Our pharmacy and laboratory send medicines and samples to the wards by hand, and nurses lose time fetching them.
We want a small self-driving delivery robot with locked drawers, on wheels, for corridors full of people.

1. We need 20 a year, mid-priced. Easy repair matters more than the lowest cost.
2. It has three drawers for three separate deliveries of 1 kg each. Each takes a box of 180 × 110 × 60 mm and opens at least 130 mm.
3. Only the addressed drawer opens. The others stay locked without power. A locked drawer, and any emergency access, withstands a 150 N pull. Staff with a key can open every drawer without power.
4. The front is smooth, with nothing to catch clothes or tubing. A drawer shuts with less than 20 N.
5. Spills stay in the drawer, and the surface under the goods comes out for disinfection.
6. It is at most 380 × 380 mm in plan, 600 mm high and 12 kg empty.
7. It travels at 0.5 m/s forwards and sideways, and turns on the spot within a 420 mm circle.
8. It crosses lift sills of 4 mm and ramps of 1:12. It holds on a ramp without power and keeps its wheels down there with a loaded drawer open.
9. People lean on open drawers: 150 N down on the front edge should not overturn it.
10. It notices stairs and low obstacles whichever way it moves, and stops in time. It has an emergency stop, and staff can roll it aside when it is off or faulted.
11. It runs 1.8 hours on a charge.
12. A technician reaches the computer's sockets without opening anything. Base and upper part can be separated and tested apart.
13. The maker is a small sheet-metal and machine shop with no budget for large moulds; one fitter assembles it with hand tools.

# The design

**Moving every way in a 420 mm circle**

I start with the weight. My tally of the pieces comes to about 10.6 kg empty, still to be weighed. With 3 kg of goods that is 13.6 kg, or 133 N. A 1:12 ramp then asks 133 × 0.083 = 11 N.

Sideways travel needs wheels with free rollers. Mecanum wheels would do it, but they come left- and right-handed, with skewed roller pins. Omni wheels on radial axles are four equal wheels whose pin holes run square to the axle. Three would be cheaper, but with contacts 155 mm from the centre their support line passes only 155 × cos 60° = 78 mm from the centre. Four at 45° give 110 mm, so I take four.

Each wheel is 80 mm across, with two staggered rows of four rollers. One row leaves gaps; with two, the axle dips less than 0.1 mm at a handover. The carrier is sintered nylon, because its pockets and crossing pin holes would take many set-ups to mill. The rollers are polyurethane moulded on turned nylon cores. At 640 a year they justify one small mould.

At 45° a wheel turns slower than the robot travels: 0.5 m/s forwards needs 84 rpm. The gearmotor gives 0.5 N m at about 124 rpm on 11.1 V. Four wheels push 4 × 0.5 / 0.04 × 0.707 = 35 N. Along an axle only two push, with 25 N, still twice what the ramp asks. A spring-applied brake on each motor also holds 0.5 N m, so the robot stands on a ramp without current.

The outer rollers run 57.5 mm beyond the gearhead's face, too far for its bush alone. The motor block therefore has a nose that reaches into the wheel and holds a 15 × 24 × 5 bearing between the roller rows. With the outer row 12 mm beyond the bearing and the bush 42.5 mm behind it, the bush takes at most 12 / 42.5 = 0.28 of the weight on the wheel; a knock along the axle adds to that.

**An open drawer on a short base**

Side by side, three boxes take 330 mm even when turned lengthways, and six slides at 10.5 mm bring that to 393, over the 380 mm allowed. So the drawers are stacked, at 91 mm pitch. That makes the robot tall, and its top drawer opens 150 mm over wheels that touch only 110 to 123 mm ahead of centre.

I put weight low. The lower deck is 2 mm steel, about 1.0 kg, where 3 mm aluminium would weigh half. The cabinet is thin aluminium. Two acetal skids under the skirt's front rim carry the support on to 162 mm. They hang 4.5 mm above the floor, clear of a 4 mm sill, and land when the robot tips. Four more hang under the sides and back, for a wheel that catches: on the wheels alone, 104 N × 110 / 530 = 22 N at the roof would tip the robot. With the two at the back, the weight, some 210 mm up, leans out 22 mm before they land, which makes it 104 × (152 − 22) / 530, or some 25 N. The one at each side lies midway between the wheels, where a 1:12 ramp's top edge rises up to 123 × tan 2.38° = 5.1 mm, so these two hang 6 mm up. Sideways that still gives 104 × (163 − 24) / 530 = 27 N.

Under a hand on an open drawer the front pair does not reach 150 N. I estimate that the robot overturns at 70 to 93 N on the empty drawer's front, depending on where the hand bears and how far the deck gives, and some 5 N sooner with 1 kg in the drawer. Getting to 150 N would take some 3.2 kg of ballast, which breaks the 12 kg limit, or a travel of about 95 mm, which breaks the 130 mm one. I keep the travel and report the miss. The front skids must reach further forward and apart within the 380 mm plan and the 420 mm circle, joined by a smooth bow that keeps tubing off them, and ballast up to the 12 kg limit must go low at the back; both have to be worked out and tried at 150 N.

**Drawers that let go one at a time**

A smooth front means no handles. A solenoid withdraws the bolt, and a spring plunger then pushes the drawer out 10 mm, enough to take hold of the front's edge. The bolt stays locked without power. Its ramp lets a drawer slam shut. With dry friction of 0.5, lifting the 2 N bolt spring takes about 2 / (0.95 − 0.61) = 6 N of push, and the plunger adds 5.2 N. With the slides I expect about 13 N.

The steel striker on the tray takes a 150 N pull on a strip 4 mm deep over a 9 mm window. Taken as simply supported, and with its bevel cut away, it sees about 116 MPa, well inside what 304 stands.

The trays are folded 1.2 mm aluminium on ball slides. Floor and back wall are closed, so a hand in an open drawer cannot get at the one below or at the locks. A seamless thermoformed polypropylene tub lies in each tray. At full travel its rear edge is 4.5 mm clear of the front above, so it lifts straight out.

Each bolt has a release lever that comes out through the back panel, behind a key-locked aluminium door.

**Two halves and one plug**

Five columns join the two decks. A thermoformed ABS skirt covers the base: at 330 mm across it needs only a simple raised tool. In the cabinet, two bent side frames carry the slides, and a welded sleeve slides over them from the rear, so the drawers load only the strip of its floor that is clamped under the frames' feet. The computer housing is printed.

Four M5 bolts hold the cabinet, driven from below through holes in the lower deck. Metal spacers take their preload past the plastic neck. All wiring between the halves passes through one keyed 24-way plug and climbs behind the drawers. No cable crosses a moving joint.

One controller board drives the motors, brakes and locks. The computer, camera, sensors, battery, slides and locks are bought. Eight floor sensors sit in pairs over the wheels, looking 30° down. A depth camera and two ultrasonic sensors look ahead from the slot above the drawers; a third ultrasonic sensor looks back.

The fitter builds the base on the lower deck, plugs in most of its leads while the sides are open, then adds the skirt and the floor sensors. The cabinet comes next, then the back panel with its locks, the wheels, the housing and the back cover. The battery goes in last, from below, on four screws. A wheel comes off with one screw under a push-in cap.

**Against the brief**

- Volume and shop: met; 20 a year with no large mould. Bearings and clinch nuts need a small press, so the shop presses them in beforehand, and the fitter gets by with hand tools. Cost: not costed; parts and hours must be priced before release. Easy repair: partly met; wheels and battery come off from outside, but taking out a motor or the board means removing cabinet, skirt and upper deck. Longer leads between the decks must let the lower deck drop out with both; to be tried.
- Drawers: met. The tub is about 198 × 124 mm inside at its floor and 67 mm deep; travel is 150 mm; each drawer is rated for 1 kg.
- Locking without power and key release: met. The 150 N pull: the striker's strip holds by calculation; its foot, the tray's back wall, the bought lock and the release door are to be tested. The brakes hold only 35 N, so a free-standing robot slides or tips first.
- Smooth front: there are no handles, but the drawer fronts' edges stand 1.5 mm clear of the cabinet, so whether cloth catches there is to be tested. Closing force: about 13 N, to be tested.
- Spills and disinfection: met in the drawers. The housing's vents run up into its sloped edges, so a drink spilt on the roof can get in. They must end below the slope, which starts 38 mm up, and the computer's cooling must be tried that way.
- Size: met, 330 × 330 × 549 mm with the stop button. Mass: about 10.6 kg, to be weighed.
- Speed and turning: met, 0.5 m/s every way on the level, 372 mm circle. The drives could do 0.71 m/s forwards or sideways, but the controller caps the speed.
- Sills: the skids clear 4 mm; how the rollers climb is to be tested. Ramps: holding is met, 25 N against 11 at worst, or 12 with the ballast, with the slope along an axle. At a ramp's foot the floor rises 4.35 mm under the front skids, so they may brush it; longer ones must hang higher. The ramp's top edge clears the side skids by 0.9 mm. Sideways it would brush the front ones, so the controller takes ramps front first. With all drawers loaded and the top one open I estimate the wheels stay down to 19°, against 4.8° asked.
- Leaning on an open drawer: missed, 70 to 93 N empty and less when loaded, against 150. With the base blocked, a level pull of little over 30 N on the open top drawer also turns it over; the longer front skids and the ballast must be worked out for that pull as well.
- Drops and low obstacles: to be tested. The floor sensors take in the robot's whole width only from 135 mm beyond the skirt. With 70 ms of delay it would need 146 mm from 0.71 m/s on the level, so the controller caps the speed at the 0.5 m/s asked. That takes under 90 mm, or 110 along an axle, where only two wheels brake, both reckoned with the ballast. Down a ramp only 25 − 12 = 13 N are left there to stop 15 kg, which would take about 180 mm, so when the controller's inertial sensor shows a slope the cap falls to 0.3 m/s, for about 75.
- Stop: met. Rolling aside: the brakes come free, but the push that turns four 50:1 gearheads by hand isn't known and must be measured. The stop button stands on the housing's top, in reach from every side; on the back panel nobody in front could reach it. A second button frees the brakes with the robot off or faulted. On the pack alone it would fail once the pack cuts out or a fuse blows, so four lithium cells under the housing feed it too: 12 V × 1.4 Ah / 5 W gives about 3 h of rolling. They are changed once a year.
- Running time: met. A pack with two layers of cells would last 77.7 Wh / 43 W = 1.8 h to empty, but the robot parks with some charge left for the brakes, so it would work only about 1.7 h. The pack therefore has three layers, 10.5 Ah, and parks with about 6 Wh left: (116.6 − 6) / 43 = 2.6 h.
- Sockets within reach: met for those at the computer's front; the ones at its back, which take the inside leads, lie under the housing; I ask the buyer whether that will do. Separable halves: met.

Other weak spots remain. Nothing senses sideways at body height, so the controller drives it front first among people. If a wheel catches, some 25 N at the roof can still tip it, so the skids at the sides and back must reach further out too, and be worked out together with the ballast. It has no suspension, so its grip on an uneven floor has to be tried. Nor has it a bumper or handle; the buyer has yet to say whether the wards need them.

The model that follows doesn't have the longer front skids with their bow, the longer ones at the sides and back, the ballast, the shorter vents or the longer leads between the decks. Skids, ballast and pricing hold up its release.

design.py (build123d, millimetres) builds the pieces and their assembly, and ends with product, the parts list, where each made piece names the folder of its shop programs. Its other words: bodies: what moves as one, the first standing still; joins: how the copies of a body hold; joints: a tree, each at 0 in the pose drawn; stops: copies that meet at the end of a range; followers: pushed along until they touch; rolls: how it runs on the floor; springs: their two ends; cables: drawn only; order: each copy with the way it comes from, and how far; show: about six seconds of the product at work; along: threaded on before the wire is fixed; carries: the load of its use; yearly: how many are made in a year; spec: the ratings, loads, sizes and flows of such a product; drives: what moves each axis; tools: tool points with their payload. Part 1 of 3:

FILE: design.py
"""Hospital delivery robot: four omni wheels, three locked drawers, a computer on top."""
import math

from build123d import *


# ---------------------------------------------------------------- sizes
CLEAR = {3: 3.4, 4: 4.5, 5: 5.5}  # clearance holes, ISO 273 medium
CLINCH = {3: (4.2, 6.3, 1.5), 4: (5.4, 7.9, 2), 5: (6.4, 8.7, 2)}  # self-clinching nuts: hole, body, height
BUTTON = {3: (5.7, 1.65, 2), 4: (7.6, 2.2, 2.5), 5: (9.5, 2.75, 3)}  # ISO 7380: head, height, key
SUNK = {3: (6.72, 2), 4: (8.96, 2.5)}  # ISO 10642: head, key
PITCH = {3: 0.5, 4: 0.7, 5: 0.8}
SET_HOLE = 3.8  # M3, with room to set fronts and strikers

# Omni wheels: front left, rear left, rear right, front right
WHEEL_R = 40
WHEEL_ANGLES = (315, 45, 135, 225)
WHEEL_TURNS = (28, 60, 57, 59)
WHEEL_AT = 148  # from the base centre to the carrier's inner face
ROW_T, ROW_PITCH, ROLLERS = 15, 18, 4
CARRIER_R, CARRIER_EDGE, CARRIER_W = 38.5, 6, ROW_T + ROW_PITCH
ROWS = ((ROW_T / 2, 180 / ROLLERS), (ROW_T / 2 + ROW_PITCH, 0))  # place along the axle, stagger
ROLLER_D, TREAD_L, TREAD_EDGE = 20, 30.4, 3
ROLLER_AT = WHEEL_R - ROLLER_D / 2
POCKET_L, POCKET_AT, POCKET_R = 32, 19.3, 6.5
CORE_D, CORE_L, CORE_BORE, CORE_GROOVE_D, CORE_GROOVE_W, CORE_GROOVE_Z = 8, 31.4, 3.1, 6.5, 2, 9
PIN_D, PIN_L, PIN_KNURL_L, PIN_MOUTH_D = 3, 40, 4, 3.6  # pressed into both arms, and its knurled end bites into one; a punch drives it out
PIN_HOLE_D, PIN_REAMED_D = 2.9, 2.97  # its hole as sintered, and as reamed
CAP_D, CAP_T, CAP_SUNK = 15, 3.5, 2
HUB_COVER_D, HUB_COVER_T, HUB_COVER_PEG_L = 13, 1, 1.4

# Hub, motor block and gearmotor
HUB_AT, HUB_L, HUB_D, JOURNAL_D, JOURNAL_L = 123, 55.5, 14.8, 15.01, 6  # journal 15 k6
COLLAR_D, COLLAR_L, SEAT_D, SEAT_FLATS, FLATS_L = 17.5, 3, 12, 10, 11
HUB_BORE_L, HUB_TAP_L, SET_SCREW_L, SET_SCREW_Z = 17, 12, 4, (5, 10)
MOTOR_AT, MOTOR_D, MOTOR_L, GEARHEAD_L, BRAKE_D, BRAKE_L = 116, 37, 70, 24, 30, 18
SHAFT_D, SHAFT_L, SHAFT_FLAT, SHAFT_OFFSET, BOSS_D, BOSS_L = 6, 22, 2.5, 7, 12, 6
MOTOR_PCD = 31  # 37D gearhead face: M3 on a 31 circle, 12 boss, 6 D-shaft
MOTOR_HOLES = [(MOTOR_PCD / 2 * math.cos(math.radians(a)), SHAFT_OFFSET + MOTOR_PCD / 2 * math.sin(math.radians(a))) for a in range(0, 360, 60)]
MOTOR_SCREWS = MOTOR_HOLES[:4]  # the lower two lie behind the hub
BEARING_BORE, BEARING_D, BEARING_W, BEARING_SEAT_D = 15, 24, 5, 24.01  # 6802-2RS C3; its standing ring slides into a 24 H7 seat
BLOCK_W, BLOCK_L, BLOCK_LOW, BLOCK_HIGH, BLOCK_R = 44, 28, 17, 27, 6
BLOCK_FLOOR, MOTOR_WALL, BEARING_WALL, BEARING_WALL_HIGH, SHOULDER_D, ACCESS_D = 8, 4, 7, 16, 21, 6.2
BLOCK_HOLES = [(x, z) for x in (-16, 16) for z in (8, 17)]
NOSE_D, NOSE_L, BELL_D = 27.5, 20, 30
NOSE_END = BLOCK_L + NOSE_L
COLLAR_Z = MOTOR_AT + NOSE_END - HUB_AT
BELL_L = HUB_AT + COLLAR_Z + COLLAR_L - WHEEL_AT

# Decks
DECK_T, UPPER_DECK_D = 3, 250
LOWER_DECK_T, LOWER_DECK_D = 2, 312  # steel, under a light cabinet, so that the weight lies low
DECK_TOP = WHEEL_R - BLOCK_LOW
NOTCH_AT, NOTCH_W = 144, 90
COLUMN_D, COLUMN_L, COLUMN_AT, COLUMN_TURN, COLUMN_TAP_L, TOMMY_D = 12, 133, 112, 65, 12, 4
UPPER_DECK_Z = DECK_TOP + COLUMN_L
HATCH = (100, 100, 15)  # in the upper deck: with the cabinet off, a hand reaches the plugs
BATTERY, BATTERY_Y, BATTERY_FLOOR, BATTERY_FLANGE = (70, 57, 57), 110, 5, 3
BATTERY_TRAY, BATTERY_Z = (BATTERY[0] + 4.6, BATTERY[1] + 4.6), DECK_TOP - LOWER_DECK_T - BATTERY_FLANGE
BATTERY_HOLES = [(x, y) for x in (-30, 30) for y in (-36, 36)]
STRAP_X, STRAP_W, STRAP_T = 15, 12, 1.2
CONVERTER, CONVERTER_Y, CONVERTER_EAR = (58, 40, 20), -112, 33

# Anti-tip skids under the skirt's rim: they run clear of the floor and of a ramp's foot, and land when a hand bears on an open drawer or a wheel catches
SKID_D, SKID_NECK_D, SKID_FOOT_H, SKID_LEAD, SKID_CLEAR = 26, 16, 10, 2, 4.5
SKID_ANGLES = (276, 264, 68, 112, 0, 180)  # a pair in front, two at the back, clear of the battery tray's way out, and one at each side
SIDE_SKID_RAISE = 1.5  # a 1:12 ramp's top edge rises 5.1 midway between the wheels
SKID_H = DECK_TOP - LOWER_DECK_T - SKID_CLEAR
SKID_PILOT_D, SKID_PILOT_L = 2.3, 9

# Controller; it lies square to the axles
BOARD, BOARD_T, BOARD_R, BOARD_TURN, BOARD_SPACER = (120, 100), 1.6, 3, 45, 50
BOARD_HOLES = [(x, y) for x in (-55, 55) for y in (-45, 45)]
SOCKETS = {  # middle of each keyed socket on the board, and its turn
    "motor 1": (16, -43, 0), "motor 2": (53, 22, 90), "motor 3": (-20, 43, 180), "motor 4": (-53, -18, 270),
    "floor 1": (31.5, -44, 0), "floor 2": (54, -30, 90), "floor 3": (8, 44, 180), "floor 4": (-54, 28, 270),
    "cabinet": (-16.5, -43, 0), "charger": (-54, 10, 270), "converter": (44, -44, 0), "battery": (54, -8, 90), "pack": (52, 5.5, 90),
}

# Skirt
SKIRT_LOW, SKIRT_T, SKIRT_EDGE = 16, 2.8, 8  # the top is faced to this thickness, for its screws and the sensor holders
SKIRT_TOP = UPPER_DECK_Z + DECK_T + SKIRT_T
SKIRT_R = (165, 155.5, 135)  # at the rim, half way up, at the top
ARCH_R = 45
SKIRT_SPOTS = [(x, y) for x in (-88, 88) for y in (-25, 25)] + [(x, y) for x in (-25, 25) for y in (-90, 102)]
HEAD_ROOM_D = 12  # over the column screws

# Floor sensors. A pair lies on the skirt under each corner of the cabinet, toed apart toward the two travel axes beside it, and looks out and down.
# The eight fields close to a ring: forward, back and sideways they take in the floor across the robot's whole width, from 135 beyond the skirt outward.
FLOOR_SENSOR, FLOOR_SENSOR_AT, FLOOR_SENSOR_ASIDE, FLOOR_SENSOR_TILT, FLOOR_SENSOR_TOE = (6, 10, 2.5), 143, 6.5, 30, 34
HOLDER_W, HOLDER_H, HOLDER_AT, HOLDER_NOSE_AT, HOLDER_HOLES = 28, 4, 114.5, 126, [(119, -10.5), (119, 10.5)]
RIBBON_AT, RIBBON_HOLE_D, RIBBON_W, RIBBON_Z = 114.5, 13, 8, 2.6

# Power panel, sunk in the back of the skirt
POWER_WINDOW, POWER_Y, POWER_Z, POWER_T = (84, 34, 6), 126, 118, 2.5
POWER_FLANGE_T, POWER_FLANGE_W, POWER_SCREWS = 3.2, 36, [(-12, 110), (12, 110)]
FUSE_X, FUSE_D, FUSE_L, JACK_X, JACK_D, ROCKER_X, ROCKER_HOLE = -26, 12, 30, 0, 12, 26, (19.2, 12.9)

# Neck and riser
NECK, NECK_Y, NECK_T, NECK_R = (160, 172), 6, 8, 45
NECK_BOLTS = [(x, y) for x in (-70, 70) for y in (-35, 35)]  # a long driver reaches them through the lower deck, between the motors
NECK_SPACER_D, DRIVER_HOLE_D = 10, 11  # metal spacers take the bolts' preload, not the plastic
RISER, RISER_X, RISER_Y, RISER_RIM = (48.6, 18.6), 20, 72, 4
CONNECTOR, CONNECTOR_FLANGE_T, PLUG_H = (37, 9), 1.5, 9  # Micro-Fit 3.0, 2 x 12 ways

# Cabinet; its heights count from its underside
CAB_Z = UPPER_DECK_Z + DECK_T + NECK_T
CAB_W, CAB_H, CAB_R, CAB_FRONT, CAB_BACK = 260, 302, 24, -123, 101
SHEET_T, PLATE_T, BACK_T, TRAY_T, SLEEVE_T = 1.5, 2, 3, 1.2, 1.2
BUSH_LOW, BUSH_HIGH = -DECK_T - 1, NECK_T + SLEEVE_T + RISER_RIM  # the riser bush's ends, from the upper deck's top
SEAM_X, SEAM_GAP = -52, 0.2  # welded seam in the floor
SLOT, SLOT_Z = (248, 27), 282
DRAWERS, DRAWER_PITCH, DRAWER_TRAVEL = 3, 91, 150
FRONT_T, FRONT_GAP, FRONT_PLAY, FRONT_TOP_R = 6, 0.8, 1.5, 18  # play: how far a drawer can be pushed past its latch
FRONT_Y = CAB_FRONT - FRONT_PLAY
FRONT_PAD, FRONT_PAD_T, INSERT_HOLE_L = (208, 58), 3, 7
FRONT_POCKET, FRONT_SKIN = (182, 52, 10), 2.5  # the tray's wall has a window of the same size behind it

# Drawers and frames
TRAY_W, TRAY_L, TRAY_H, TRAY_Z = 218, 180, 70, 8
FLAP_L, FLAP_Z, FLAP_GAP = 36, (8, 66), 0.2
SIDE_WINDOW, SIDE_WINDOW_Z = (100, 36, 6), 26  # between the flaps, behind the slide
LIP_WINDOW, LIP_WINDOWS, LIP_WINDOW_PITCH = (45, 28, 6), 4, 50
TUB, TUB_FRONT, TUB_T, TUB_R, TUB_DRAFT = (207, 133, 68), 3.5, 1.2, 10, 3  # the liner lifts straight out of an open drawer, 4.5 clear of the front above
TUB_Y = TUB_FRONT + TUB[1] / 2
TRAY_LIP = TRAY_L - TUB_FRONT - TUB[1] - 1  # it keeps the liner forward
FINGER_NOTCH = (56, 18, 8)  # in each side wall, where finger and thumb pinch the liner
TRAY_Y = FRONT_Y + FRONT_PAD_T
TRAY_BACK = TRAY_Y + TRAY_L
RAIL_Z = TRAY_Z + TRAY_H / 2
FRONT_HOLES = [(x, RAIL_Z + z) for x in (-98, 98) for z in (-22, 22)]
SLIDE_L, SLIDE_H, SLIDE_Y = 200, 27, -120
SLIDE_T = 10 + 0.5  # a 10 slide in the middle of the 0.2 to 0.8 of side room that its maker asks for
SLIDE_SETBACK = 2  # a latched drawer leaves its slides so far open, so that it can be pushed past the latch
RAIL_HOLES, RAIL_WEB, CHANNEL_HOLES = (25, 150), 1.5, (12, 180)
FRAME_X = TRAY_W / 2 + SLIDE_T
FRAME_CORNER, FRAME_PLAY, FRAME_FOOT_X, FRAME_EAR_X, SOCKET_HOLE_D, FRAME_WINDOW = 14, 0.5, 58, 101, 10, (160, 58, 12)
SHELF_Z, SHELF_Y, SHELF_H, SHELF_HOLES, SHELF_HOLE_Z = 264.5, (-102, 22), 17, (-80, 10), 10.5
FRAME_STUDS = [(x, DRAWER_PITCH * k - 2.5) for x in (-109, 109) for k in (1, 2)]
PANEL_SCREWS = [(x, z) for x in (-109, 109) for z in (38, 258)]

# Slot liner and its sensors
LINER_Y = CAB_FRONT + PLATE_T
LINER_DEPTH, LINER_WALL, LINER_BACK = 14, 2, 2.5
CAMERA, SONAR_X, SONAR_D, SONAR_L, SONAR_EAR, SONAR_BOSS, EAR_T = (90, 25, 25), 88, 16, 12, 13, 8, 2.5
CAMERA_Y = LINER_Y + LINER_DEPTH + LINER_BACK
CAMERA_FACE, CAMERA_TILT, CAMERA_POST = -118.5, 10, 3  # it sees 38 degrees down past the top front: the floor from 575 ahead
CAMERA_HOLES = [(-22.5, 0), (22.5, 0)]  # the camera's two M3 threads, 45 apart on its back, which take 3 of screw
LINER_FEET = [(-55, -92), (55, -92)]

# Locks and ejectors; places count from the striker's plane on the back panel
LOCK_Z, LOCK_X, LOCK, LOCK_STROKE = 50, 2.5, (36, 25, 18), 6
# Even dry (friction 0.5), a newton of push on the ramp gives 0.95 along the bolt against 0.61 in its guide: a drawer shuts with 13 N. Ramp and guide are greased as well.
BOLT_W, BOLT_H, BOLT_Y, BOLT_TIP, BOLT_LAND, BOLT_GUIDE, RAMP = 14, 6, -15, -3, 1, 15.5, 20
BOLT_FRONT, BOLT_BACK, RAMP_SLOPE = BOLT_Y - BOLT_W / 2, BOLT_Y + BOLT_W / 2, math.tan(math.radians(RAMP))
LOCK_HOLES, LOCK_END = [(8, -13), (32, 13)], LOCK_X + LOCK[0]
LEVER_T, LEVER_H, LEVER_OUT = 2, 10, 6.5  # the bolt's release lever stands out behind the back panel
FLAG_Y, FLAG_Z, FLAG_EAR, FLAG_GAP = -5.5, 22, 9.5, 5
STRIKER_Z, STRIKER_FOOT, STRIKER_HOLES = (-38, 26), 16, [(-8, -32), (-8, 19)]
STRIKER_NOSE, STRIKER_LEAD = BOLT_BACK + 4, 2  # its nose is bevelled to lie flat on the ramp
EJECTOR_X, EJECTOR_EAR, EJECTOR_STROKE, GUIDE_L, GUIDE_WALL = -44, 12.5, 10, 36, 6
EJECTOR_L, EJECTOR_PLAY, EJECTOR_NOSE_D, EJECTOR_COLLAR_D, EJECTOR_COLLAR_L, EJECTOR_TAIL_D = CAB_BACK - TRAY_BACK, 2.5, 6, 10, 3, 7
SPRING_WIRE, SPRING_D, SPRING_COILS, SPRING_FREE = 0.6, 9, 10, 44  # 5.2 N shut, 3.3 N at the end of its stroke
SPRING_L = GUIDE_L - GUIDE_WALL - EJECTOR_STROKE - EJECTOR_COLLAR_L
CLIP_W, CLIP_EAR, CLIP_Z = 36, 26, [DRAWER_PITCH * k + 6 for k in (1, 2)]

# Back cover
COVER_H, COVER_R, COVER_T = 345, 70, 10
COVER_RIM, COVER_SKIN = 11, 2.5
COVER_SCREWS = [(x, z) for x in (-124.5, 124.5) for z in (35, 150, 265)]
COVER_Y = CAB_BACK + BACK_T + COVER_T
STOP_X, STOP_Y, STOP_D, MUSHROOM_D = 60, 72, 16, 28  # on the housing's top, where its back wall stiffens it; its lead unplugs when the housing comes off
PUSH_X, PUSH_BEZEL_D = -85, 18  # brake button, flush with the cover, under the thumb of a hand on the cabinet's corner
DOOR, DOOR_X, DOOR_Z, DOOR_WALL, DOOR_PLAY = (40, 228, 6), 38, 146, 2, 0.3  # over the release levers
DOOR_END = DOOR[1] / 2 - DOOR_PLAY
HOOK_W, HOOK_POST, HOOK_TOE, HOOK_T, HOOK_GAP = 16, 4, 4, 3, BACK_T + DOOR_PLAY  # the door's upper end hooks behind the back panel
KEY_Z, KEY_D, KEY_L, KEY_SUNK = 116, 16, 12, 5

# Housing; its heights count from the cabinet's roof
ROOF_Z = CAB_Z + CAB_H
HOUSING_W, HOUSING_H, HOUSING_CHAMFER, HOUSING_FRONT, HOUSING_T = 208, 61, 23, -102, 2.5
HOUSING_Y = (HOUSING_FRONT + CAB_BACK) / 2
HOUSING_SCREWS = [(x, HOUSING_Y + y) for x in (-91, 91) for y in (-56, 56)]
VENTS, VENT_PITCH, VENT_W, VENT_Z = 10, 7.4, 4, (10, 50)
WINDOW, WINDOW_Z = (124, 30.5), 30.5
PORT_PANEL_X, PORT_PANEL_H, PORT_PANEL_FOOT = (-66, 51.5), 51, 20
PORT_PANEL_Y = HOUSING_FRONT + HOUSING_T + 0.2
PORT_SCREWS = [(x, PORT_PANEL_Y + 13) for x in (-46, 33)]
BUTTON_PORT, POWER_PORT, NETWORK_PORT, DISPLAY_PORT = (-54, 32), (-36.5, 32.5), (-14.5, 35.5), (36, 34)
USB_PORTS = [(10, 28), (10, 38.5)]
LAMPS = [(x, 20) for x in (-56.5, -36.5, -14.5, 5, 14.5)]
COMPUTER, COMPUTER_X, COMPUTER_SPACER = (114, 104, 32), -5, 15
COMPUTER_Y = PORT_PANEL_Y + TRAY_T
COMPUTER_HOLES = [(COMPUTER_X + x, COMPUTER_Y + y) for x in (-62, 62) for y in (25, 85)]
REAR_USB_PORTS, REAR_POWER_PORT = [(0, 31), (20, 31)], (40, 31)
HOUSING_TIES = [(-50, 22), (50, 22)]  # through slots in the back panel, which take up the sleeve's scatter in height
GROMMET_Y, GROMMET_D = RISER_Y - 2, 20
BRAKE_BATTERY, BRAKE_BATTERY_AT = (72, 40, 10), (-44, 62)  # the holder of the brake button's own cells, on the cabinet's roof

UP = (Align.CENTER, Align.CENTER, Align.MIN)
DOWN = (Align.CENTER, Align.CENTER, Align.MAX)


def at_y(y):
    """A sketch plane that faces the front: sketch x is x, sketch y is height, and it extrudes toward -y."""
    return Plane.XZ.offset(-y)


def polar(radius, angle):
    return radius * math.cos(math.radians(angle)), radius * math.sin(math.radians(angle))


def block(x, y, z, mode=Mode.ADD):
    """A box between three pairs of limits, in the part being built."""
    corner = Plane((min(x), min(y), min(z)))
    add(Solid.make_box(abs(x[1] - x[0]), abs(y[1] - y[0]), abs(z[1] - z[0]), corner), mode=mode)


def holes(plane, points, d, depth, mode=Mode.SUBTRACT):
    """Round holes (or bosses) from a plane along its normal, in the part being built."""
    with BuildSketch(plane) as rounds:
        with Locations(*points):
            Circle(d / 2)
    extrude(rounds.sketch, amount=depth, dir=plane.z_dir, mode=mode)


def blind_thread(plane, d, depth):
    """A tapped hole at the plane's origin; its core hole runs three pitches deeper."""
    holes(plane, [(0, 0)], d, depth)
    holes(plane, [(0, 0)], d - PITCH[d], depth + math.copysign(3 * PITCH[d], depth))


def bent_strip(plane, line, t):
    """Section of a bent sheet: t thick to the left of the line, with an inside radius of t at each corner."""
    points = [Vector(*p) for p in line]
    ways = [(b - a).normalized() for a, b in zip(points, points[1:])]
    lefts = [Vector(-w.Y, w.X) for w in ways]
    mitres = [lefts[0], *((a + b) / (1 + a.dot(b)) for a, b in zip(lefts, lefts[1:])), lefts[-1]]
    others = [p + m * t for p, m in zip(points, mitres)]
    with BuildSketch(plane) as section:
        with BuildLine():
            Polyline(*points, *others[::-1], close=True)
        make_face()
        for a, b, p, q in zip(ways, ways[1:], points[1:], others[1:]):
            outer, inner = (p, q) if a.cross(b).Z > 0 else (q, p)
            fillet(section.vertices().sort_by_distance(outer)[0], 2 * t)
            fillet(section.vertices().sort_by_distance(inner)[0], t)
    return section.sketch


def back_outline(plane, inset=0):
    """Outline of back panel and back cover: the cabinet's corners below, an arch above."""
    with BuildSketch(plane) as outline:
        with Locations((0, COVER_H / 2)):
            Rectangle(CAB_W - 2 * inset, COVER_H - 2 * inset)
        low, high = outline.vertices().group_by(Axis.Y)
        fillet(high, COVER_R - inset)
        fillet(outline.vertices().group_by(Axis.Y)[0], CAB_R - inset)
    return outline.sketch


COLUMN_SPOTS = [polar(COLUMN_AT, COLUMN_TURN + 90 * k) for k in range(4)] + [polar(COLUMN_AT, -COLUMN_TURN)]  # the fifth makes a pair behind the skids
COLUMNS = len(COLUMN_SPOTS)
SKID_SPOTS = [polar(SKIRT_R[0] - SKID_D / 2, a) for a in SKID_ANGLES]
SPACER_SPOTS = [tuple(Vector(*p).rotate(Axis.Z, BOARD_TURN))[:2] for p in BOARD_HOLES]
HOLDER_SPOTS = [tuple(Vector(*p).rotate(Axis.Z, a))[:2] for a in WHEEL_ANGLES for p in HOLDER_HOLES]
RIBBON_SPOTS = [polar(RIBBON_AT, a) for a in WHEEL_ANGLES]
SENSOR_SEATS = {side: Pos(FLOOR_SENSOR_AT, side * FLOOR_SENSOR_ASIDE, 0) * Rot(0, 0, side * FLOOR_SENSOR_TOE) * Rot(0, 90 + FLOOR_SENSOR_TILT, 0) for side in (1, -1)}
CAMERA_SEAT = Pos(0, CAMERA_FACE, 0) * Rot(CAMERA_TILT, 0, 0) * Pos(0, CAMERA[1], 0)
DRAWER_ZS = [DRAWER_PITCH * k for k in range(DRAWERS)]


# ---------------------------------------------------------------- wheels and drives (z along the axle, outward)
def make_wheel_carrier():
    with BuildPart() as carrier:
        for z, stagger in ROWS:
            with BuildPart() as row:
                with Locations((0, 0, z)):
                    Cylinder(CARRIER_R, ROW_T)
                fillet(row.edges().filter_by(GeomType.CIRCLE), CARRIER_EDGE)
                with BuildSketch(Plane.XY.offset(z)):
                    with PolarLocations(POCKET_AT + 20, ROLLERS, stagger):
                        RectangleRounded(40, POCKET_L, POCKET_R)
                extrude(amount=ROW_T, both=True, mode=Mode.SUBTRACT)
                for k in range(ROLLERS):  # each pin's hole runs through both arms, with a wider mouth at each end
                    turn = Rot(0, 0, stagger + 360 / ROLLERS * k)
                    holes(Plane(turn * at_y(CARRIER_R).location), [(ROLLER_AT, z)], PIN_HOLE_D, 2 * CARRIER_R)
                    for side in (1, -1):
                        holes(Plane(turn * at_y(side * (PIN_L + 1) / 2).location), [(ROLLER_AT, z)], PIN_MOUTH_D, -side * 8)
        with Locations((0, 0, ROW_T)):
            Cylinder(POCKET_AT - 1, ROW_PITCH - ROW_T, align=UP)
        holes(Plane.XY, [(0, 0)], BELL_D, BELL_L)
        holes(Plane.XY.offset(BELL_L), [(0, 0)], SEAT_D + 0.3, 1)
        with BuildSketch():
            Circle(SEAT_D / 2 + 0.15)
            Rectangle(SEAT_FLATS + 0.3, 2 * SEAT_D, mode=Mode.INTERSECT)
        extrude(amount=CARRIER_W, mode=Mode.SUBTRACT)
        holes(Plane.XY.offset(CARRIER_W), [(0, 0)], CAP_D + 0.6, -CAP_SUNK)
        with Locations((0, 0, BELL_L)):
            Cone(SEAT_D / 2 + 0.75, SEAT_D / 2 + 0.15, 0.6, align=UP, mode=Mode.SUBTRACT)
    return carrier.part


def make_roller_core():
    with BuildPart() as core:
        Cylinder(CORE_D / 2, CORE_L)
        with BuildSketch(Plane.XY.offset(CORE_GROOVE_Z), Plane.XY.offset(-CORE_GROOVE_Z)):  # two grooves key the tread
            Circle(CORE_D)
            Circle(CORE_GROOVE_D / 2, mode=Mode.SUBTRACT)
        extrude(amount=CORE_GROOVE_W / 2, both=True, mode=Mode.SUBTRACT)
        Hole(CORE_BORE / 2)
    return core.part


def barrel():
    """A roller's outside: its flank follows the wheel's circle."""
    end_r = math.sqrt(WHEEL_R**2 - (TREAD_L / 2) ** 2) - ROLLER_AT
    with BuildPart() as body:
        with BuildSketch(Plane.XZ) as half:
            with BuildLine():
                Polyline((end_r, TREAD_L / 2), (0, TREAD_L / 2), (0, -TREAD_L / 2), (end_r, -TREAD_L / 2))
                ThreePointArc((end_r, -TREAD_L / 2), (ROLLER_D / 2, 0), (end_r, TREAD_L / 2))
            make_face()
            fillet(half.vertices().group_by(Axis.X)[-1], TREAD_EDGE)
        revolve(axis=Axis.Z)
    return body.part


def make_roller_tread():
    outside, core = barrel(), make_roller_core()
    with BuildPart() as tread:
        add(outside)
        Hole(CORE_GROOVE_D / 2)
        add(core, mode=Mode.SUBTRACT)
    return tread.part


def make_hub():
    with BuildPart() as hub:
        Cylinder(HUB_D / 2, COLLAR_Z, align=UP)  # passes freely through the bearing
        holes(Plane.XY.offset(COLLAR_Z), [(0, 0)], JOURNAL_D, -JOURNAL_L, Mode.ADD)
        with Locations((0, 0, COLLAR_Z - JOURNAL_L)):
            Cone(HUB_D / 2, JOURNAL_D / 2, 0.5, align=DOWN)
        holes(Plane.XY.offset(COLLAR_Z), [(0, 0)], COLLAR_D, COLLAR_L, Mode.ADD)
        Cylinder(SEAT_D / 2, HUB_L, align=UP)
        ends = hub.edges().filter_by(GeomType.CIRCLE).group_by(Axis.Z)
        chamfer(ends[0] + ends[-1], 0.5)
        for side in (1, -1):
            block((side * SEAT_FLATS / 2, side * SEAT_D), (-SEAT_D, SEAT_D), (HUB_L - FLATS_L, HUB_L), Mode.SUBTRACT)
        holes(Plane.XY, [(0, 0)], SHAFT_D, HUB_BORE_L)  # 6 H7 for the gearhead's shaft
        Cone(SHAFT_D / 2 + 0.3, SHAFT_D / 2, 0.3, align=UP, mode=Mode.SUBTRACT)
        blind_thread(Plane.XY.offset(HUB_L), 4, -HUB_TAP_L)
        holes(Plane.YZ, [(0, SET_SCREW_Z[0])], 4, HUB_D)
        holes(Plane.XZ, [(0, SET_SCREW_Z[1])], 4, -HUB_D)
    return hub.part


def make_wheel_cap():
    with BuildPart() as cap:
        Cylinder(CAP_D / 2, CAP_T, align=UP)
        chamfer(cap.edges().sort_by(Axis.Z)[-1], 1)
        with Locations((0, 0, CAP_T)):
            CounterSinkHole(CLEAR[4] / 2, SUNK[4][0] / 2, counter_sink_angle=90)
    return cap.part


def make_hub_cover():
    """Hides the wheel screw; its peg sits in the screw's socket."""
    with BuildPart() as cover:
        Cylinder(HUB_COVER_D / 2, HUB_COVER_T, align=UP)
        fillet(cover.edges().sort_by(Axis.Z)[-1], 0.8)
        with BuildSketch():
            RegularPolygon(SUNK[4][1] / 2, 6, major_radius=False)
        extrude(amount=-HUB_COVER_PEG_L)
    return cover.part


def make_motor_block():
    with BuildPart() as mount:
        with BuildSketch() as outline:
            with Locations((0, (BLOCK_HIGH - BLOCK_LOW) / 2)):
                Rectangle(BLOCK_W, BLOCK_HIGH + BLOCK_LOW)
            fillet(outline.vertices().group_by(Axis.Y)[-1], BLOCK_R)
        extrude(amount=BLOCK_L)
        block((-BLOCK_W, BLOCK_W), (BLOCK_FLOOR - BLOCK_LOW, BLOCK_HIGH), (MOTOR_WALL, BLOCK_L - BEARING_WALL), Mode.SUBTRACT)
        block((-BLOCK_W, BLOCK_W), (BEARING_WALL_HIGH, BLOCK_HIGH), (MOTOR_WALL, BLOCK_L), Mode.SUBTRACT)
        wall, tip = Plane.XY.offset(BLOCK_L), Plane.XY.offset(NOSE_END)
        holes(wall, [(0, 0)], NOSE_D, NOSE_L, Mode.ADD)
        holes(tip, [(0, 0)], BEARING_SEAT_D, -BEARING_W)
        holes(tip, [(0, 0)], SHOULDER_D, -NOSE_L - BEARING_WALL - 1)
        with Locations(tip):
            Cone(BEARING_SEAT_D / 2, BEARING_SEAT_D / 2 + 0.3, 0.3, align=DOWN, mode=Mode.SUBTRACT)
        holes(wall, [MOTOR_SCREWS[0], MOTOR_SCREWS[-1]], ACCESS_D, -BEARING_WALL)  # a driver passes to the motor screws
        holes(Plane.XY, [(0, 0)], BOSS_D + 0.1, MOTOR_WALL)
        holes(Plane.XY, MOTOR_SCREWS, CLEAR[3], MOTOR_WALL)
        holes(at_y(-BLOCK_LOW), BLOCK_HOLES, 4, -BLOCK_FLOOR)
    return mount.part


def make_gearmotor():
    with BuildPart() as motor:
        with Locations((0, SHAFT_OFFSET)):
            Cylinder(MOTOR_D / 2, GEARHEAD_L, align=DOWN)
            Cylinder(MOTOR_D / 2 - 1.25, MOTOR_L, align=DOWN)
            Cylinder(BRAKE_D / 2, MOTOR_L + BRAKE_L, align=DOWN)
        chamfer(motor.edges().sort_by(Axis.Z)[0], 1)
        Cylinder(BOSS_D / 2, BOSS_L, align=UP)
        holes(Plane.XY.offset(BOSS_L), [(0, 0)], SHAFT_D + 0.06, -16)
        holes(Plane.XY, MOTOR_HOLES, 3, -6)
    return motor.part


def make_motor_shaft():
    with BuildPart() as shaft:
        holes(Plane.XY.offset(SHAFT_L), [(0, 0)], SHAFT_D - 0.02, -SHAFT_L - 10, Mode.ADD)
        chamfer(shaft.edges().sort_by(Axis.Z)[-1], 0.4)
        block((SHAFT_FLAT, SHAFT_D), (-SHAFT_D, SHAFT_D), (BOSS_L + 1, SHAFT_L), Mode.SUBTRACT)
    return shaft.part


# ---------------------------------------------------------------- base
def dome(inset=0):
    """The skirt's body, or with an inset the room inside it."""
    height = SKIRT_TOP - SKIRT_LOW
    with BuildLine() as guide:
        ThreePointArc((SKIRT_R[0], 0), (SKIRT_R[1], height / 2), (SKIRT_R[2], height))
    flank = guide.edges()[0]
    with BuildPart() as body:
        with BuildSketch(Plane.XZ) as half:
            with Locations(flank.arc_center):
                Circle(flank.radius - inset)
            Rectangle(2 * SKIRT_R[0], height - inset, align=(Align.MIN, Align.MIN), mode=Mode.INTERSECT)
            fillet(half.vertices().group_by(Axis.Y)[-1].sort_by(Axis.X)[-1], SKIRT_EDGE - inset)
        revolve(axis=Axis.Z)
    return body.part


def make_skirt():
    outside, room, top = dome(), dome(SKIRT_T), Plane.XY.offset(SKIRT_TOP - SKIRT_LOW)
    with BuildPart() as skirt:
        add(outside)
        add(room, mode=Mode.SUBTRACT)
        for angle in WHEEL_ANGLES[:2]:
            with BuildSketch(Plane.YZ.rotated((0, 0, angle))):
                with Locations((0, WHEEL_R - SKIRT_LOW)):
                    Circle(ARCH_R)
                    Rectangle(2 * ARCH_R, WHEEL_R, align=(Align.CENTER, Align.MAX))
            extrude(amount=2 * SKIRT_R[0], both=True, mode=Mode.SUBTRACT)
        with BuildSketch(top):  # the neck stands on the deck through this opening
            with Locations((0, NECK_Y)):
                RectangleRounded(NECK[0] + 2, NECK[1] + 2, NECK_R + 1)
        extrude(amount=-2 * SKIRT_T, mode=Mode.SUBTRACT)
        holes(top, COLUMN_SPOTS, HEAD_ROOM_D, -2 * SKIRT_T)
        holes(top, SKIRT_SPOTS + HOLDER_SPOTS, CLEAR[3], -2 * SKIRT_T)
        holes(top, RIBBON_SPOTS, RIBBON_HOLE_D, -2 * SKIRT_T)
        with BuildSketch(at_y(SKIRT_R[0])):  # window for the power panel
            with Locations((0, POWER_Z - SKIRT_LOW)):
                RectangleRounded(*POWER_WINDOW)
        extrude(amount=SKIRT_R[0] - POWER_Y, mode=Mode.SUBTRACT)
    return skirt.part


def make_lower_deck():
    with BuildPart() as deck:
        with BuildSketch():
            Circle(LOWER_DECK_D / 2)
            with Locations(*SKID_SPOTS):  # an ear backs each skid
                Circle(SKID_NECK_D / 2)
            with PolarLocations(NOTCH_AT + 20, 4, WHEEL_ANGLES[0]):
                RectangleRounded(40, NOTCH_W, 3, mode=Mode.SUBTRACT)
            with PolarLocations(0, 4, WHEEL_ANGLES[0]):
                with Locations(*[(MOTOR_AT + z, x) for x, z in BLOCK_HOLES]):
                    Circle(CLEAR[4] / 2, mode=Mode.SUBTRACT)
            with Locations((0, BATTERY_Y)):
                RectangleRounded(BATTERY_TRAY[0] + 1, BATTERY_TRAY[1] + 1, 2, mode=Mode.SUBTRACT)
            with GridLocations(10, 1, 7, 1):  # cooling air comes in under the controller
                SlotOverall(56, 5, rotation=90, mode=Mode.SUBTRACT)
        extrude(amount=LOWER_DECK_T)
        holes(Plane.XY, COLUMN_SPOTS, CLEAR[5], LOWER_DECK_T)
        holes(Plane.XY, SPACER_SPOTS + SKID_SPOTS, CLEAR[3], LOWER_DECK_T)
        holes(Plane.XY, NECK_BOLTS, DRIVER_HOLE_D, LOWER_DECK_T)
        holes(Plane.XY, [(x, BATTERY_Y + y) for x, y in BATTERY_HOLES], 3, LOWER_DECK_T)
        holes(Plane.XY, [(x, CONVERTER_Y) for x in (-CONVERTER_EAR, CONVERTER_EAR)], 3, LOWER_DECK_T)
    return deck.part


def make_upper_deck():
    with BuildPart() as deck:
        with BuildSketch():
            Circle(UPPER_DECK_D / 2)
            with Locations((RISER_X, RISER_Y)):
                SlotOverall(*RISER, mode=Mode.SUBTRACT)
            RectangleRounded(*HATCH, mode=Mode.SUBTRACT)
        extrude(amount=DECK_T)
        holes(Plane.XY, COLUMN_SPOTS, CLEAR[5], DECK_T)
        holes(Plane.XY, NECK_BOLTS, CLEAR[5], DECK_T)
        holes(Plane.XY, RIBBON_SPOTS, RIBBON_HOLE_D, DECK_T)
        holes(Plane.XY, SKIRT_SPOTS + HOLDER_SPOTS + POWER_SCREWS, 3, DECK_T)
    return deck.part


def make_column():
    with BuildPart() as column:
        Cylinder(COLUMN_D / 2, COLUMN_L, align=UP)
        chamfer(column.edges().filter_by(GeomType.CIRCLE), 0.5)
        blind_thread(Plane.XY, 5, COLUMN_TAP_L)
        blind_thread(Plane.XY.offset(COLUMN_L), 5, -COLUMN_TAP_L)
        holes(Plane.YZ.offset(-COLUMN_D), [(0, COLUMN_L / 2)], TOMMY_D, 2 * COLUMN_D)  # a bar holds it against the screws' torque
    return column.part


def make_skid(raised=0):
    """Its sole, at z = 0, has a lead-in all round, since the robot travels every way; its neck passes inside the skirt's rim."""
    with BuildPart() as skid:
        Cylinder(SKID_D / 2, SKID_FOOT_H - raised, align=UP)
        chamfer(skid.edges().sort_by(Axis.Z)[0], SKID_LEAD)
        Cylinder(SKID_NECK_D / 2, SKID_H - raised, align=UP)
        holes(Plane.XY.offset(SKID_H - raised), [(0, 0)], SKID_PILOT_D, -SKID_PILOT_L)
    return skid.part


def make_side_skid():
    return make_skid(SIDE_SKID_RAISE)


def make_battery_tray():
    """Goes up through the lower deck with the pack in it; its flange closes the opening."""
    (w, l, _), height = BATTERY, 24
    with BuildPart() as tray:
        with BuildSketch():
            RectangleRounded(*BATTERY_TRAY, 2)
        extrude(amount=height)
        chamfer(tray.edges().group_by(Axis.Z)[-1], 0.8)
        with BuildSketch():
            RectangleRounded(BATTERY_TRAY[0] + 6, BATTERY_TRAY[1] + 6, 4)
            with Locations(*[(x, 0) for x, _ in BATTERY_HOLES[::2]]):
                SlotCenterToCenter(2 * BATTERY_HOLES[1][1], 9, rotation=90)
        extrude(amount=BATTERY_FLANGE)
        block((-w / 2 - 0.3, w / 2 + 0.3), (-l / 2 - 0.3, l / 2 + 0.3), (BATTERY_FLOOR, height), Mode.SUBTRACT)
        for x in (-STRAP_X, STRAP_X):  # the straps run under the floor and up through the walls
            across, wall = (x - STRAP_W / 2 - 0.5, x + STRAP_W / 2 + 0.5), BATTERY_TRAY[1] / 2
            block(across, (-wall, wall), (0, 2), Mode.SUBTRACT)
            for side in (1, -1):
                block(across, (side * l / 2, side * wall), (0, height), Mode.SUBTRACT)
        holes(Plane.XY, BATTERY_HOLES, CLEAR[3], BATTERY_FLANGE)
    return tray.part


def make_battery():
    with BuildPart() as pack:
        Box(*BATTERY, align=UP)
        fillet(pack.edges().filter_by(Axis.X).group_by(Axis.Z)[-1], 6)
    return pack.part


def make_battery_strap():
    with BuildPart() as strap:
        for grow, mode in ((STRAP_T, Mode.ADD), (0, Mode.SUBTRACT)):
            with BuildSketch(Plane.YZ) as loop:
                with Locations((0, 2 - grow)):
                    Rectangle(BATTERY[1] + 2 * grow, BATTERY[2] + BATTERY_FLOOR - 2 + 2 * grow, align=(Align.CENTER, Align.MIN))
                fillet(loop.vertices().group_by(Axis.Y)[-1], 6 + grow)
            extrude(amount=STRAP_W / 2, both=True, mode=mode)
    return strap.part


def make_controller():
    with BuildPart() as board:
        with BuildSketch():
            RectangleRounded(*BOARD, BOARD_R)
        extrude(amount=BOARD_T)
        holes(Plane.XY, BOARD_HOLES, 3.2, BOARD_T)
    return board.part


def make_converter():
    with BuildPart() as unit:
        Box(*CONVERTER, align=UP)
        with BuildSketch():
            SlotCenterToCenter(2 * CONVERTER_EAR, 9)
        extrude(amount=EAR_T)
        with Locations((0, 0, CONVERTER[2])), GridLocations(4, 1, 7, 1):
            Box(2, CONVERTER[1], 6, align=DOWN, mode=Mode.SUBTRACT)
        holes(Plane.XY, [(-CONVERTER_EAR, 0), (CONVERTER_EAR, 0)], CLEAR[3], EAR_T)
    return unit.part


def make_floor_sensor():
    """It looks along +z from its face at z = 0."""
    with BuildPart() as sensor:
        Box(*FLOOR_SENSOR, align=DOWN)
        holes(Plane.XY, [(0, -2), (0, 2)], 2, -0.4)
    return sensor.part


def make_sensor_holder():
    """z = 0 lies on the skirt, and x points out along the wheel's axle."""
    (high, wide, thick), w = FLOOR_SENSOR, HOLDER_W / 2
    with BuildPart() as holder:
        block((HOLDER_AT, HOLDER_NOSE_AT), (-w, w), (0, EAR_T))
        block((HOLDER_NOSE_AT, FLOOR_SENSOR_AT + high), (-w, w), (0, HOLDER_H))
        for side, seat in SENSOR_SEATS.items():  # a wedge with a seat on each flank, and a cheek at its outer end
            with Locations(seat):
                Box(4 * high, 2 * HOLDER_W, 3 * high, align=UP, mode=Mode.SUBTRACT)
            with Locations(seat * Pos(0, -side * wide / 2)):
                Box(4 * high, 2 * wide + 0.5, thick, align=DOWN, mode=Mode.SUBTRACT)
        block((HOLDER_AT, FLOOR_SENSOR_AT + high), (-RIBBON_W / 2, RIBBON_W / 2), (1.2, HOLDER_H), Mode.SUBTRACT)
        holes(Plane.XY, [(RIBBON_AT, 0)], RIBBON_HOLE_D, EAR_T)
        holes(Plane.XY, HOLDER_HOLES, CLEAR[3], EAR_T)
    return holder.part


def make_power_panel():
    """Hangs under the upper deck, and its rim follows the inside of the skirt; its heights count from the floor."""
    room, (w, h, r), back, half = Pos(0, 0, SKIRT_LOW) * dome(SKIRT_T + 1), POWER_WINDOW, POWER_Y - POWER_T, POWER_FLANGE_W / 2
    top, inner = POWER_Z + h / 2, POWER_SCREWS[0][1] - 6
    with BuildPart() as panel:
        with BuildSketch(at_y(back)):
            with Locations((0, POWER_Z)):
                RectangleRounded(w + 2 * POWER_T, h + 2 * POWER_T, r + POWER_T)
        extrude(amount=back - SKIRT_R[0])
        add(room, mode=Mode.INTERSECT)
        with BuildSketch(at_y(POWER_Y)):
            with Locations((0, POWER_Z)):
                RectangleRounded(w, h, r)
        extrude(amount=POWER_Y - SKIRT_R[0], mode=Mode.SUBTRACT)
        block((-half, half), (back, POWER_Y), (top, UPPER_DECK_Z))
        block((-half, half), (inner, POWER_Y), (UPPER_DECK_Z - POWER_FLANGE_T, UPPER_DECK_Z))
        with BuildSketch(Plane.YZ.offset(-5), Plane.YZ.offset(5)):  # ribs
            Polygon((inner, UPPER_DECK_Z - POWER_FLANGE_T), (back, top - 6), (back, UPPER_DECK_Z - POWER_FLANGE_T), align=None)
        extrude(amount=POWER_T / 2, both=True)
        with BuildSketch(at_y(POWER_Y)):
            with Locations((ROCKER_X, POWER_Z)):
                Rectangle(*ROCKER_HOLE)
            for x, d in ((FUSE_X, FUSE_D), (JACK_X, JACK_D)):
                with Locations((x, POWER_Z)):
                    Circle(d / 2 + 0.2)
        extrude(amount=POWER_T, mode=Mode.SUBTRACT)
        holes(Plane.XY.offset(UPPER_DECK_Z), POWER_SCREWS, CLEAR[3], -POWER_FLANGE_T)
    return panel.part


def make_neck():
    with BuildPart() as neck:
        with BuildSketch():
            with Locations((0, NECK_Y)):
                RectangleRounded(*NECK, NECK_R)
            with Locations((0, NECK_Y + 6)):
                RectangleRounded(NECK[0] - 40, NECK[1] - 28, NECK_R - 15, mode=Mode.SUBTRACT)
        extrude(amount=NECK_T)
        holes(Plane.XY, NECK_BOLTS, NECK_SPACER_D + 0.3, NECK_T)
    return neck.part


def make_riser_bush():
    """Carries the riser socket and locates the cabinet on the deck; it stands above the cabinet's floor, so that a spill stays out of the base."""
    with BuildPart() as bush:
        with BuildSketch(Plane.XY.offset(BUSH_LOW)):
            SlotOverall(RISER[0] - 0.6, RISER[1] - 0.6)
        extrude(amount=BUSH_HIGH - BUSH_LOW)
        ends = bush.edges().group_by(Axis.Z)
        chamfer(ends[0] + ends[-1], 1)
        with BuildSketch():
            SlotOverall(RISER[0] + 3, RISER[1] + 3)
        extrude(amount=NECK_T - 0.2)
        Box(CONNECTOR[0] + 0.4, CONNECTOR[1] + 0.4, 2 * BUSH_HIGH, mode=Mode.SUBTRACT)
        block((-3, 3), (CONNECTOR[1] / 2, RISER[1]), (BUSH_HIGH - 2.5, BUSH_HIGH), Mode.SUBTRACT)  # room for the plug's latch
    return bush.part


def make_riser_socket():
    """z = 0 lies on top of the riser bush."""
    (w, l), low = CONNECTOR, BUSH_LOW - BUSH_HIGH
    with BuildPart() as socket:
        Box(w, l, 4 - low, align=DOWN)
        Box(w + 4, l + 3, CONNECTOR_FLANGE_T, align=UP)
        with BuildSketch(Plane.XZ):  # snap ears
            Polygon((-w / 2 - 0.7, low), (0.1 - w / 2, low - 4), (w / 2 - 0.1, low - 4), (w / 2 + 0.7, low), align=None)
        extrude(amount=2, both=True)
        block((1 - w / 2, w / 2 - 1), (1 - l / 2, l / 2 - 1), (-8, CONNECTOR_FLANGE_T), Mode.SUBTRACT)
    return socket.part


def make_riser_plug():
    """z = 0 lies on the socket's flange."""
    w, l = CONNECTOR
    with BuildPart() as plug:
        Box(w - 2.1, l - 2.1, 9, align=DOWN)
        Box(w, l, PLUG_H, align=UP)
        with BuildSketch(Plane.YZ):  # latch
            Polygon((0, PLUG_H - 2), (0, PLUG_H - 4), (l / 2 + 1.6, PLUG_H - 4), (l / 2 + 1.6, -CONNECTOR_FLANGE_T), (l / 2 + 1, -CONNECTOR_FLANGE_T),
                    (l / 2 + 1.6, -CONNECTOR_FLANGE_T - 2), (l / 2 + 2.6, -CONNECTOR_FLANGE_T - 2), (l / 2 + 2.6, PLUG_H - 2), align=None)
        extrude(amount=2, both=True)
    return plug.part


# ---------------------------------------------------------------- cabinet
def make_sleeve():
    with BuildPart() as sleeve:
        with BuildSketch(at_y(CAB_BACK)):
            with Locations((0, CAB_H / 2)):
                RectangleRounded(CAB_W, CAB_H, CAB_R)
                RectangleRounded(CAB_W - 2 * SLEEVE_T, CAB_H - 2 * SLEEVE_T, CAB_R - SLEEVE_T, mode=Mode.SUBTRACT)
            with Locations((SEAM_X, 0)):
                Rectangle(SEAM_GAP, 4 * SLEEVE_T, mode=Mode.SUBTRACT)
        extrude(amount=CAB_BACK - CAB_FRONT)
        with BuildSketch():
            with Locations((RISER_X, RISER_Y)):
                SlotOverall(*RISER)
        extrude(amount=SLEEVE_T, mode=Mode.SUBTRACT)
        holes(Plane.XY, NECK_BOLTS, 6, SLEEVE_T)
        roof = Plane.XY.offset(CAB_H)
        holes(roof, HOUSING_SCREWS, CLINCH[3][0], -SLEEVE_T)
        holes(roof, COMPUTER_HOLES + PORT_SCREWS, CLEAR[3], -SLEEVE_T)
        holes(roof, [(RISER_X, GROMMET_Y)], GROMMET_D, -SLEEVE_T)
    return sleeve.part


def make_front_frame():
    inset = SLEEVE_T + FRAME_PLAY
    with BuildPart() as frame:
        with BuildSketch():
            with Locations((0, CAB_H / 2)):
                RectangleRounded(CAB_W - 2 * inset, CAB_H - 2 * inset, CAB_R - inset)
            with Locations((0, SLOT_Z)):
                SlotOverall(*SLOT, mode=Mode.SUBTRACT)
            with Locations(*[(0, z + RAIL_Z) for z in DRAWER_ZS]):  # openings for trays and rails
                RectangleRounded(TRAY_W + 4, TRAY_H + 5, 2, mode=Mode.SUBTRACT)
                RectangleRounded(2 * FRAME_X + 1, SLIDE_H + 3, 2, mode=Mode.SUBTRACT)
        extrude(amount=PLATE_T)
        holes(Plane.XY, FRAME_STUDS, 3, PLATE_T)
    return frame.part

def make_left_frame():
    """It ends well under the roof, so that the sleeve passes over it freely."""
    x, low, high, c = FRAME_X + SHEET_T, SLEEVE_T, SHELF_Z + SHELF_H, FRAME_CORNER
    front, back = LINER_Y + 3 * SHEET_T, CAB_BACK - 3 * SHEET_T
    with BuildPart() as frame:
        line = [(FRAME_FOOT_X, low), (x - c, low), (x, low + c), (x, high)]
        extrude(bent_strip(at_y(back), line, SHEET_T), amount=back - front, dir=(0, -1, 0))
        ear = bent_strip(Plane.XY.offset(26), [(x, back - 5), (x, CAB_BACK), (FRAME_EAR_X, CAB_BACK)], SHEET_T)
        extrude(ear, amount=244, dir=(0, 0, 1))
        for _, z in FRAME_STUDS[2:]:
            ear = bent_strip(Plane.XY.offset(z - 7), [(FRAME_EAR_X, LINER_Y), (x, LINER_Y), (x, front + 5)], SHEET_T)
            extrude(ear, amount=14, dir=(0, 0, 1))
        holes(at_y(LINER_Y), FRAME_STUDS[2:], 3.6, -SHEET_T)
        holes(at_y(CAB_BACK), FRAME_STUDS[2:], SOCKET_HOLE_D, SHEET_T)  # a long socket passes to the stud nuts
        block((0, CAB_W), (LINER_Y, CAMERA_Y + 1.5), (SHELF_Z - 2, CAB_H), Mode.SUBTRACT)  # room for the slot liner
        web = Plane.YZ.offset(FRAME_X)
        with BuildSketch(web):
            with Locations(*[(-12, z + RAIL_Z + DRAWER_PITCH / 2) for z in DRAWER_ZS[:-1]]):
                RectangleRounded(*FRAME_WINDOW)
        extrude(amount=SHEET_T, mode=Mode.SUBTRACT)
        holes(web, [(SLIDE_Y + SLIDE_SETBACK + y, z + RAIL_Z) for y in CHANNEL_HOLES for z in DRAWER_ZS], CLEAR[4], SHEET_T)
        holes(web, [(y, SHELF_Z + SHELF_HOLE_Z) for y in SHELF_HOLES], CLEAR[3], SHEET_T)
        holes(Plane.XY.offset(low), NECK_BOLTS[2:], CLINCH[5][0], SHEET_T)
        holes(at_y(CAB_BACK), PANEL_SCREWS[2:], CLINCH[4][0], SHEET_T)
    return frame.part


def make_right_frame():
    left = make_left_frame()
    with BuildPart() as frame:
        add(left)
        mirror(about=Plane.YZ, mode=Mode.REPLACE)
    return frame.part


def make_shelf():
    with BuildPart() as shelf:
        line = [(-FRAME_X, SHELF_H), (-FRAME_X, 0), (FRAME_X, 0), (FRAME_X, SHELF_H)]
        extrude(bent_strip(at_y(SHELF_Y[1]), line, SHEET_T), amount=SHELF_Y[1] - SHELF_Y[0], dir=(0, -1, 0))
        holes(Plane.YZ.offset(-FRAME_X), [(y, SHELF_HOLE_Z) for y in SHELF_HOLES], CLINCH[3][0], 2 * FRAME_X)
        holes(Plane.XY, LINER_FEET, CLEAR[3], SHEET_T)
    return shelf.part


def make_slot_liner():
    """The black hollow behind the slot; z = 0 is the slot's middle."""
    floor, sonars = SHELF_Z + SHEET_T - SLOT_Z, [(-SONAR_X, 0), (SONAR_X, 0)]
    ears, camera_back = [(x + s * SONAR_EAR, 0) for x, _ in sonars for s in (1, -1)], Plane(CAMERA_SEAT * at_y(0).location)
    with BuildPart() as liner:
        with BuildSketch(at_y(CAMERA_Y)):
            SlotOverall(SLOT[0] + 2 * LINER_WALL, SLOT[1] + 2 * LINER_WALL)
        extrude(amount=LINER_DEPTH + LINER_BACK)
        with BuildSketch(at_y(LINER_Y)):
            SlotOverall(*SLOT)
        extrude(amount=-LINER_DEPTH, mode=Mode.SUBTRACT)
        block((-62, 62), (CAMERA_Y - LINER_BACK, LINER_FEET[0][1] + 6), (floor, -SLOT[1] / 2))  # foot
        block((-CAMERA[0] / 2 - 0.5, CAMERA[0] / 2 + 0.5), (LINER_Y, CAMERA_Y), (-SLOT[1] / 2, SLOT[1]), Mode.SUBTRACT)  # the camera's bay
        with BuildSketch(camera_back):  # its two posts
            with Locations(*[(x, -7.5) for x, _ in CAMERA_HOLES]):
                Rectangle(12, 25)
        extrude(amount=-CAMERA_POST)
        block((-62, 62), (LINER_Y, 0), (floor - 5, floor), Mode.SUBTRACT)
        holes(at_y(CAMERA_Y), sonars, SONAR_D + 0.6, LINER_BACK)
        holes(at_y(CAMERA_Y), ears, 7.5, -SONAR_BOSS, Mode.ADD)
        holes(at_y(CAMERA_Y + SONAR_BOSS), ears, 2.3, SONAR_BOSS)
        holes(Plane.XY.offset(floor), LINER_FEET, 8, 10, Mode.ADD)
        holes(Plane.XY.offset(floor), LINER_FEET, 2.3, 10)
        holes(camera_back, CAMERA_HOLES, CLEAR[3], -CAMERA_POST)
    return liner.part


def make_camera():
    with BuildPart() as camera:
        with BuildSketch(at_y(0)):
            SlotOverall(CAMERA[0], CAMERA[2])
        extrude(amount=CAMERA[1])
        holes(at_y(-CAMERA[1]), [(x, 0) for x in (-31, -16, 6, 31)], 9, -1)
        holes(at_y(0), CAMERA_HOLES, 3, 4)
        with BuildSketch(at_y(0)):  # USB-C socket
            SlotOverall(8.4, 2.6)
        extrude(amount=6, mode=Mode.SUBTRACT)
    return camera.part


def make_sonar():
    with BuildPart() as sonar:
        with BuildSketch():
            RectangleRounded(2 * SONAR_EAR + 8, 20, 3)
        extrude(amount=-EAR_T)
        Box(16, 16, 8, align=DOWN)
        Cylinder(SONAR_D / 2, SONAR_L, align=UP)
        holes(Plane.XY.offset(SONAR_L), [(0, 0)], SONAR_D - 3, -0.6)
        holes(Plane.XY, [(-SONAR_EAR, 0), (SONAR_EAR, 0)], CLEAR[3], -EAR_T)
    return sonar.part


def make_back_panel():
    """Carries the locks; drawn flat, seen from the front."""
    locks = [z + LOCK_Z for z in DRAWER_ZS]
    lock_taps = [*LOCK_HOLES, (-FLAG_EAR, FLAG_Z), (FLAG_EAR, FLAG_Z), (EJECTOR_X, -EJECTOR_EAR), (EJECTOR_X, EJECTOR_EAR)]
    taps = [(x, at + z) for at in locks for x, z in lock_taps] + COVER_SCREWS
    taps += [(RISER_X + s * CLIP_EAR, z) for z in CLIP_Z for s in (1, -1)] + [(s * SONAR_EAR, SLOT_Z) for s in (1, -1)]
    with BuildPart() as panel:
        extrude(back_outline(Plane.XY), amount=BACK_T)
        with BuildSketch():
            with Locations(*[(LOCK_END + (LEVER_T + LOCK_STROKE) / 2, z) for z in locks]):  # the release levers pass
                RectangleRounded(LEVER_T + LOCK_STROKE + 3, LEVER_H + 3, 1.5)
            with Locations(*[(x, z) for x in (-88, 88) for z in (locks[1] - 46, locks[1] + 60)]):
                RectangleRounded(52, 92, 8)
            with Locations(*[(-38, z + DRAWER_PITCH / 2) for z in locks[:-1]]):
                RectangleRounded(28, 44, 8)
            with Locations(*[(x, CAB_H + z) for x, z in HOUSING_TIES]):
                SlotCenterToCenter(3, CLEAR[3], rotation=90)
            with Locations((DOOR_X, DOOR_Z + DOOR[1] / 2)):  # the door's hook passes
                RectangleRounded(HOOK_W + 3, HOOK_POST + HOOK_TOE + 1.5, 1, align=(Align.CENTER, Align.MAX))
            for x, d in ((0, SONAR_D + 1), (PUSH_X, STOP_D + 0.3)):
                with Locations((x, SLOT_Z)):
                    Circle(d / 2)
        extrude(amount=BACK_T, mode=Mode.SUBTRACT)
        holes(Plane.XY, [(DOOR_X, KEY_Z)], CLINCH[5][0], BACK_T)
        holes(Plane.XY, PANEL_SCREWS, CLEAR[4], BACK_T)
        holes(Plane.XY, taps, 3, BACK_T)
    return panel.part


def make_back_cover():
    """Drawn flat, hollow side up."""
    with BuildPart() as cover:
        extrude(back_outline(Plane.XY), amount=COVER_T)
        extrude(back_outline(Plane.XY.offset(COVER_SKIN), COVER_RIM), amount=COVER_T, mode=Mode.SUBTRACT)
        with BuildSketch():
            with Locations((DOOR_X, DOOR_Z)):
                RectangleRounded(*DOOR)
            for x, d in ((0, SONAR_D + 1), (PUSH_X, PUSH_BEZEL_D + 1)):
                with Locations((x, SLOT_Z)):
                    Circle(d / 2)
        extrude(amount=COVER_SKIN, mode=Mode.SUBTRACT)
        holes(Plane.XY, COVER_SCREWS, CLEAR[3], COVER_T)
    return cover.part


def make_release_door():
    """Boxes in the three release levers, held by its hook and the key lock; z = 0 lies on the back panel, and y is the height."""
    w, r, key = DOOR[0] - 2 * DOOR_PLAY, DOOR[2] - DOOR_PLAY, [(0, KEY_Z - DOOR_Z)]
    with BuildPart() as door:
        with BuildSketch():
            RectangleRounded(w, 2 * DOOR_END, r)
        extrude(amount=COVER_T)
        with BuildSketch():
            RectangleRounded(w - 2 * DOOR_WALL, 2 * (DOOR_END - HOOK_POST), r - DOOR_WALL)
        extrude(amount=COVER_T - DOOR_WALL, mode=Mode.SUBTRACT)
        block((-HOOK_W / 2, HOOK_W / 2), (DOOR_END - HOOK_POST, DOOR_END), (-HOOK_GAP, 0))
        block((-HOOK_W / 2, HOOK_W / 2), (DOOR_END - HOOK_POST, DOOR_END + HOOK_TOE), (-HOOK_GAP - HOOK_T, -HOOK_GAP))
        holes(Plane.XY, key, KEY_D + 5, COVER_T, Mode.ADD)
        holes(Plane.XY.offset(COVER_T), key, KEY_D + 0.6, -KEY_SUNK)
        holes(Plane.XY, key, CLEAR[5], COVER_T)
    return door.part


def make_door_lock():
    """Its shell spins freely; only the tubular key turns the screw."""
    with BuildPart() as lock:
        Cylinder(KEY_D / 2, KEY_L, align=UP)
        Cylinder(5 / 2, 12, align=DOWN)
        ends = lock.edges().filter_by(GeomType.CIRCLE).sort_by(Axis.Z)
        chamfer([ends[0], ends[-1]], 0.6)
        with BuildSketch(Plane.XY.offset(KEY_L)):
            Circle(4.9)
            Circle(3.9, mode=Mode.SUBTRACT)
            with Locations((0, 4.9)):
                Rectangle(1.6, 2)
        extrude(amount=-4, mode=Mode.SUBTRACT)
    return lock.part


def make_cable_clip():
    """z = 0 lies on the back panel."""
    reach = CAB_BACK - RISER_Y
    with BuildPart() as clip:
        with BuildSketch(at_y(4)):
            Rectangle(2 * CLIP_EAR + 8, EAR_T, align=(Align.CENTER, Align.MIN))
            RectangleRounded(CLIP_W + 5, reach + 5.5, 1, align=(Align.CENTER, Align.MIN))
            with Locations((0, reach)):
                RectangleRounded(CLIP_W, 6.4, 2, mode=Mode.SUBTRACT)
                Rectangle(4, 10, align=(Align.CENTER, Align.MIN), mode=Mode.SUBTRACT)
            with Locations((0, reach / 2 - 1.5)):
                RectangleRounded(CLIP_W, reach - 8, 2, mode=Mode.SUBTRACT)
        extrude(amount=8)
        holes(Plane.XY, [(-CLIP_EAR, 0), (CLIP_EAR, 0)], CLEAR[3], EAR_T)
    return clip.part
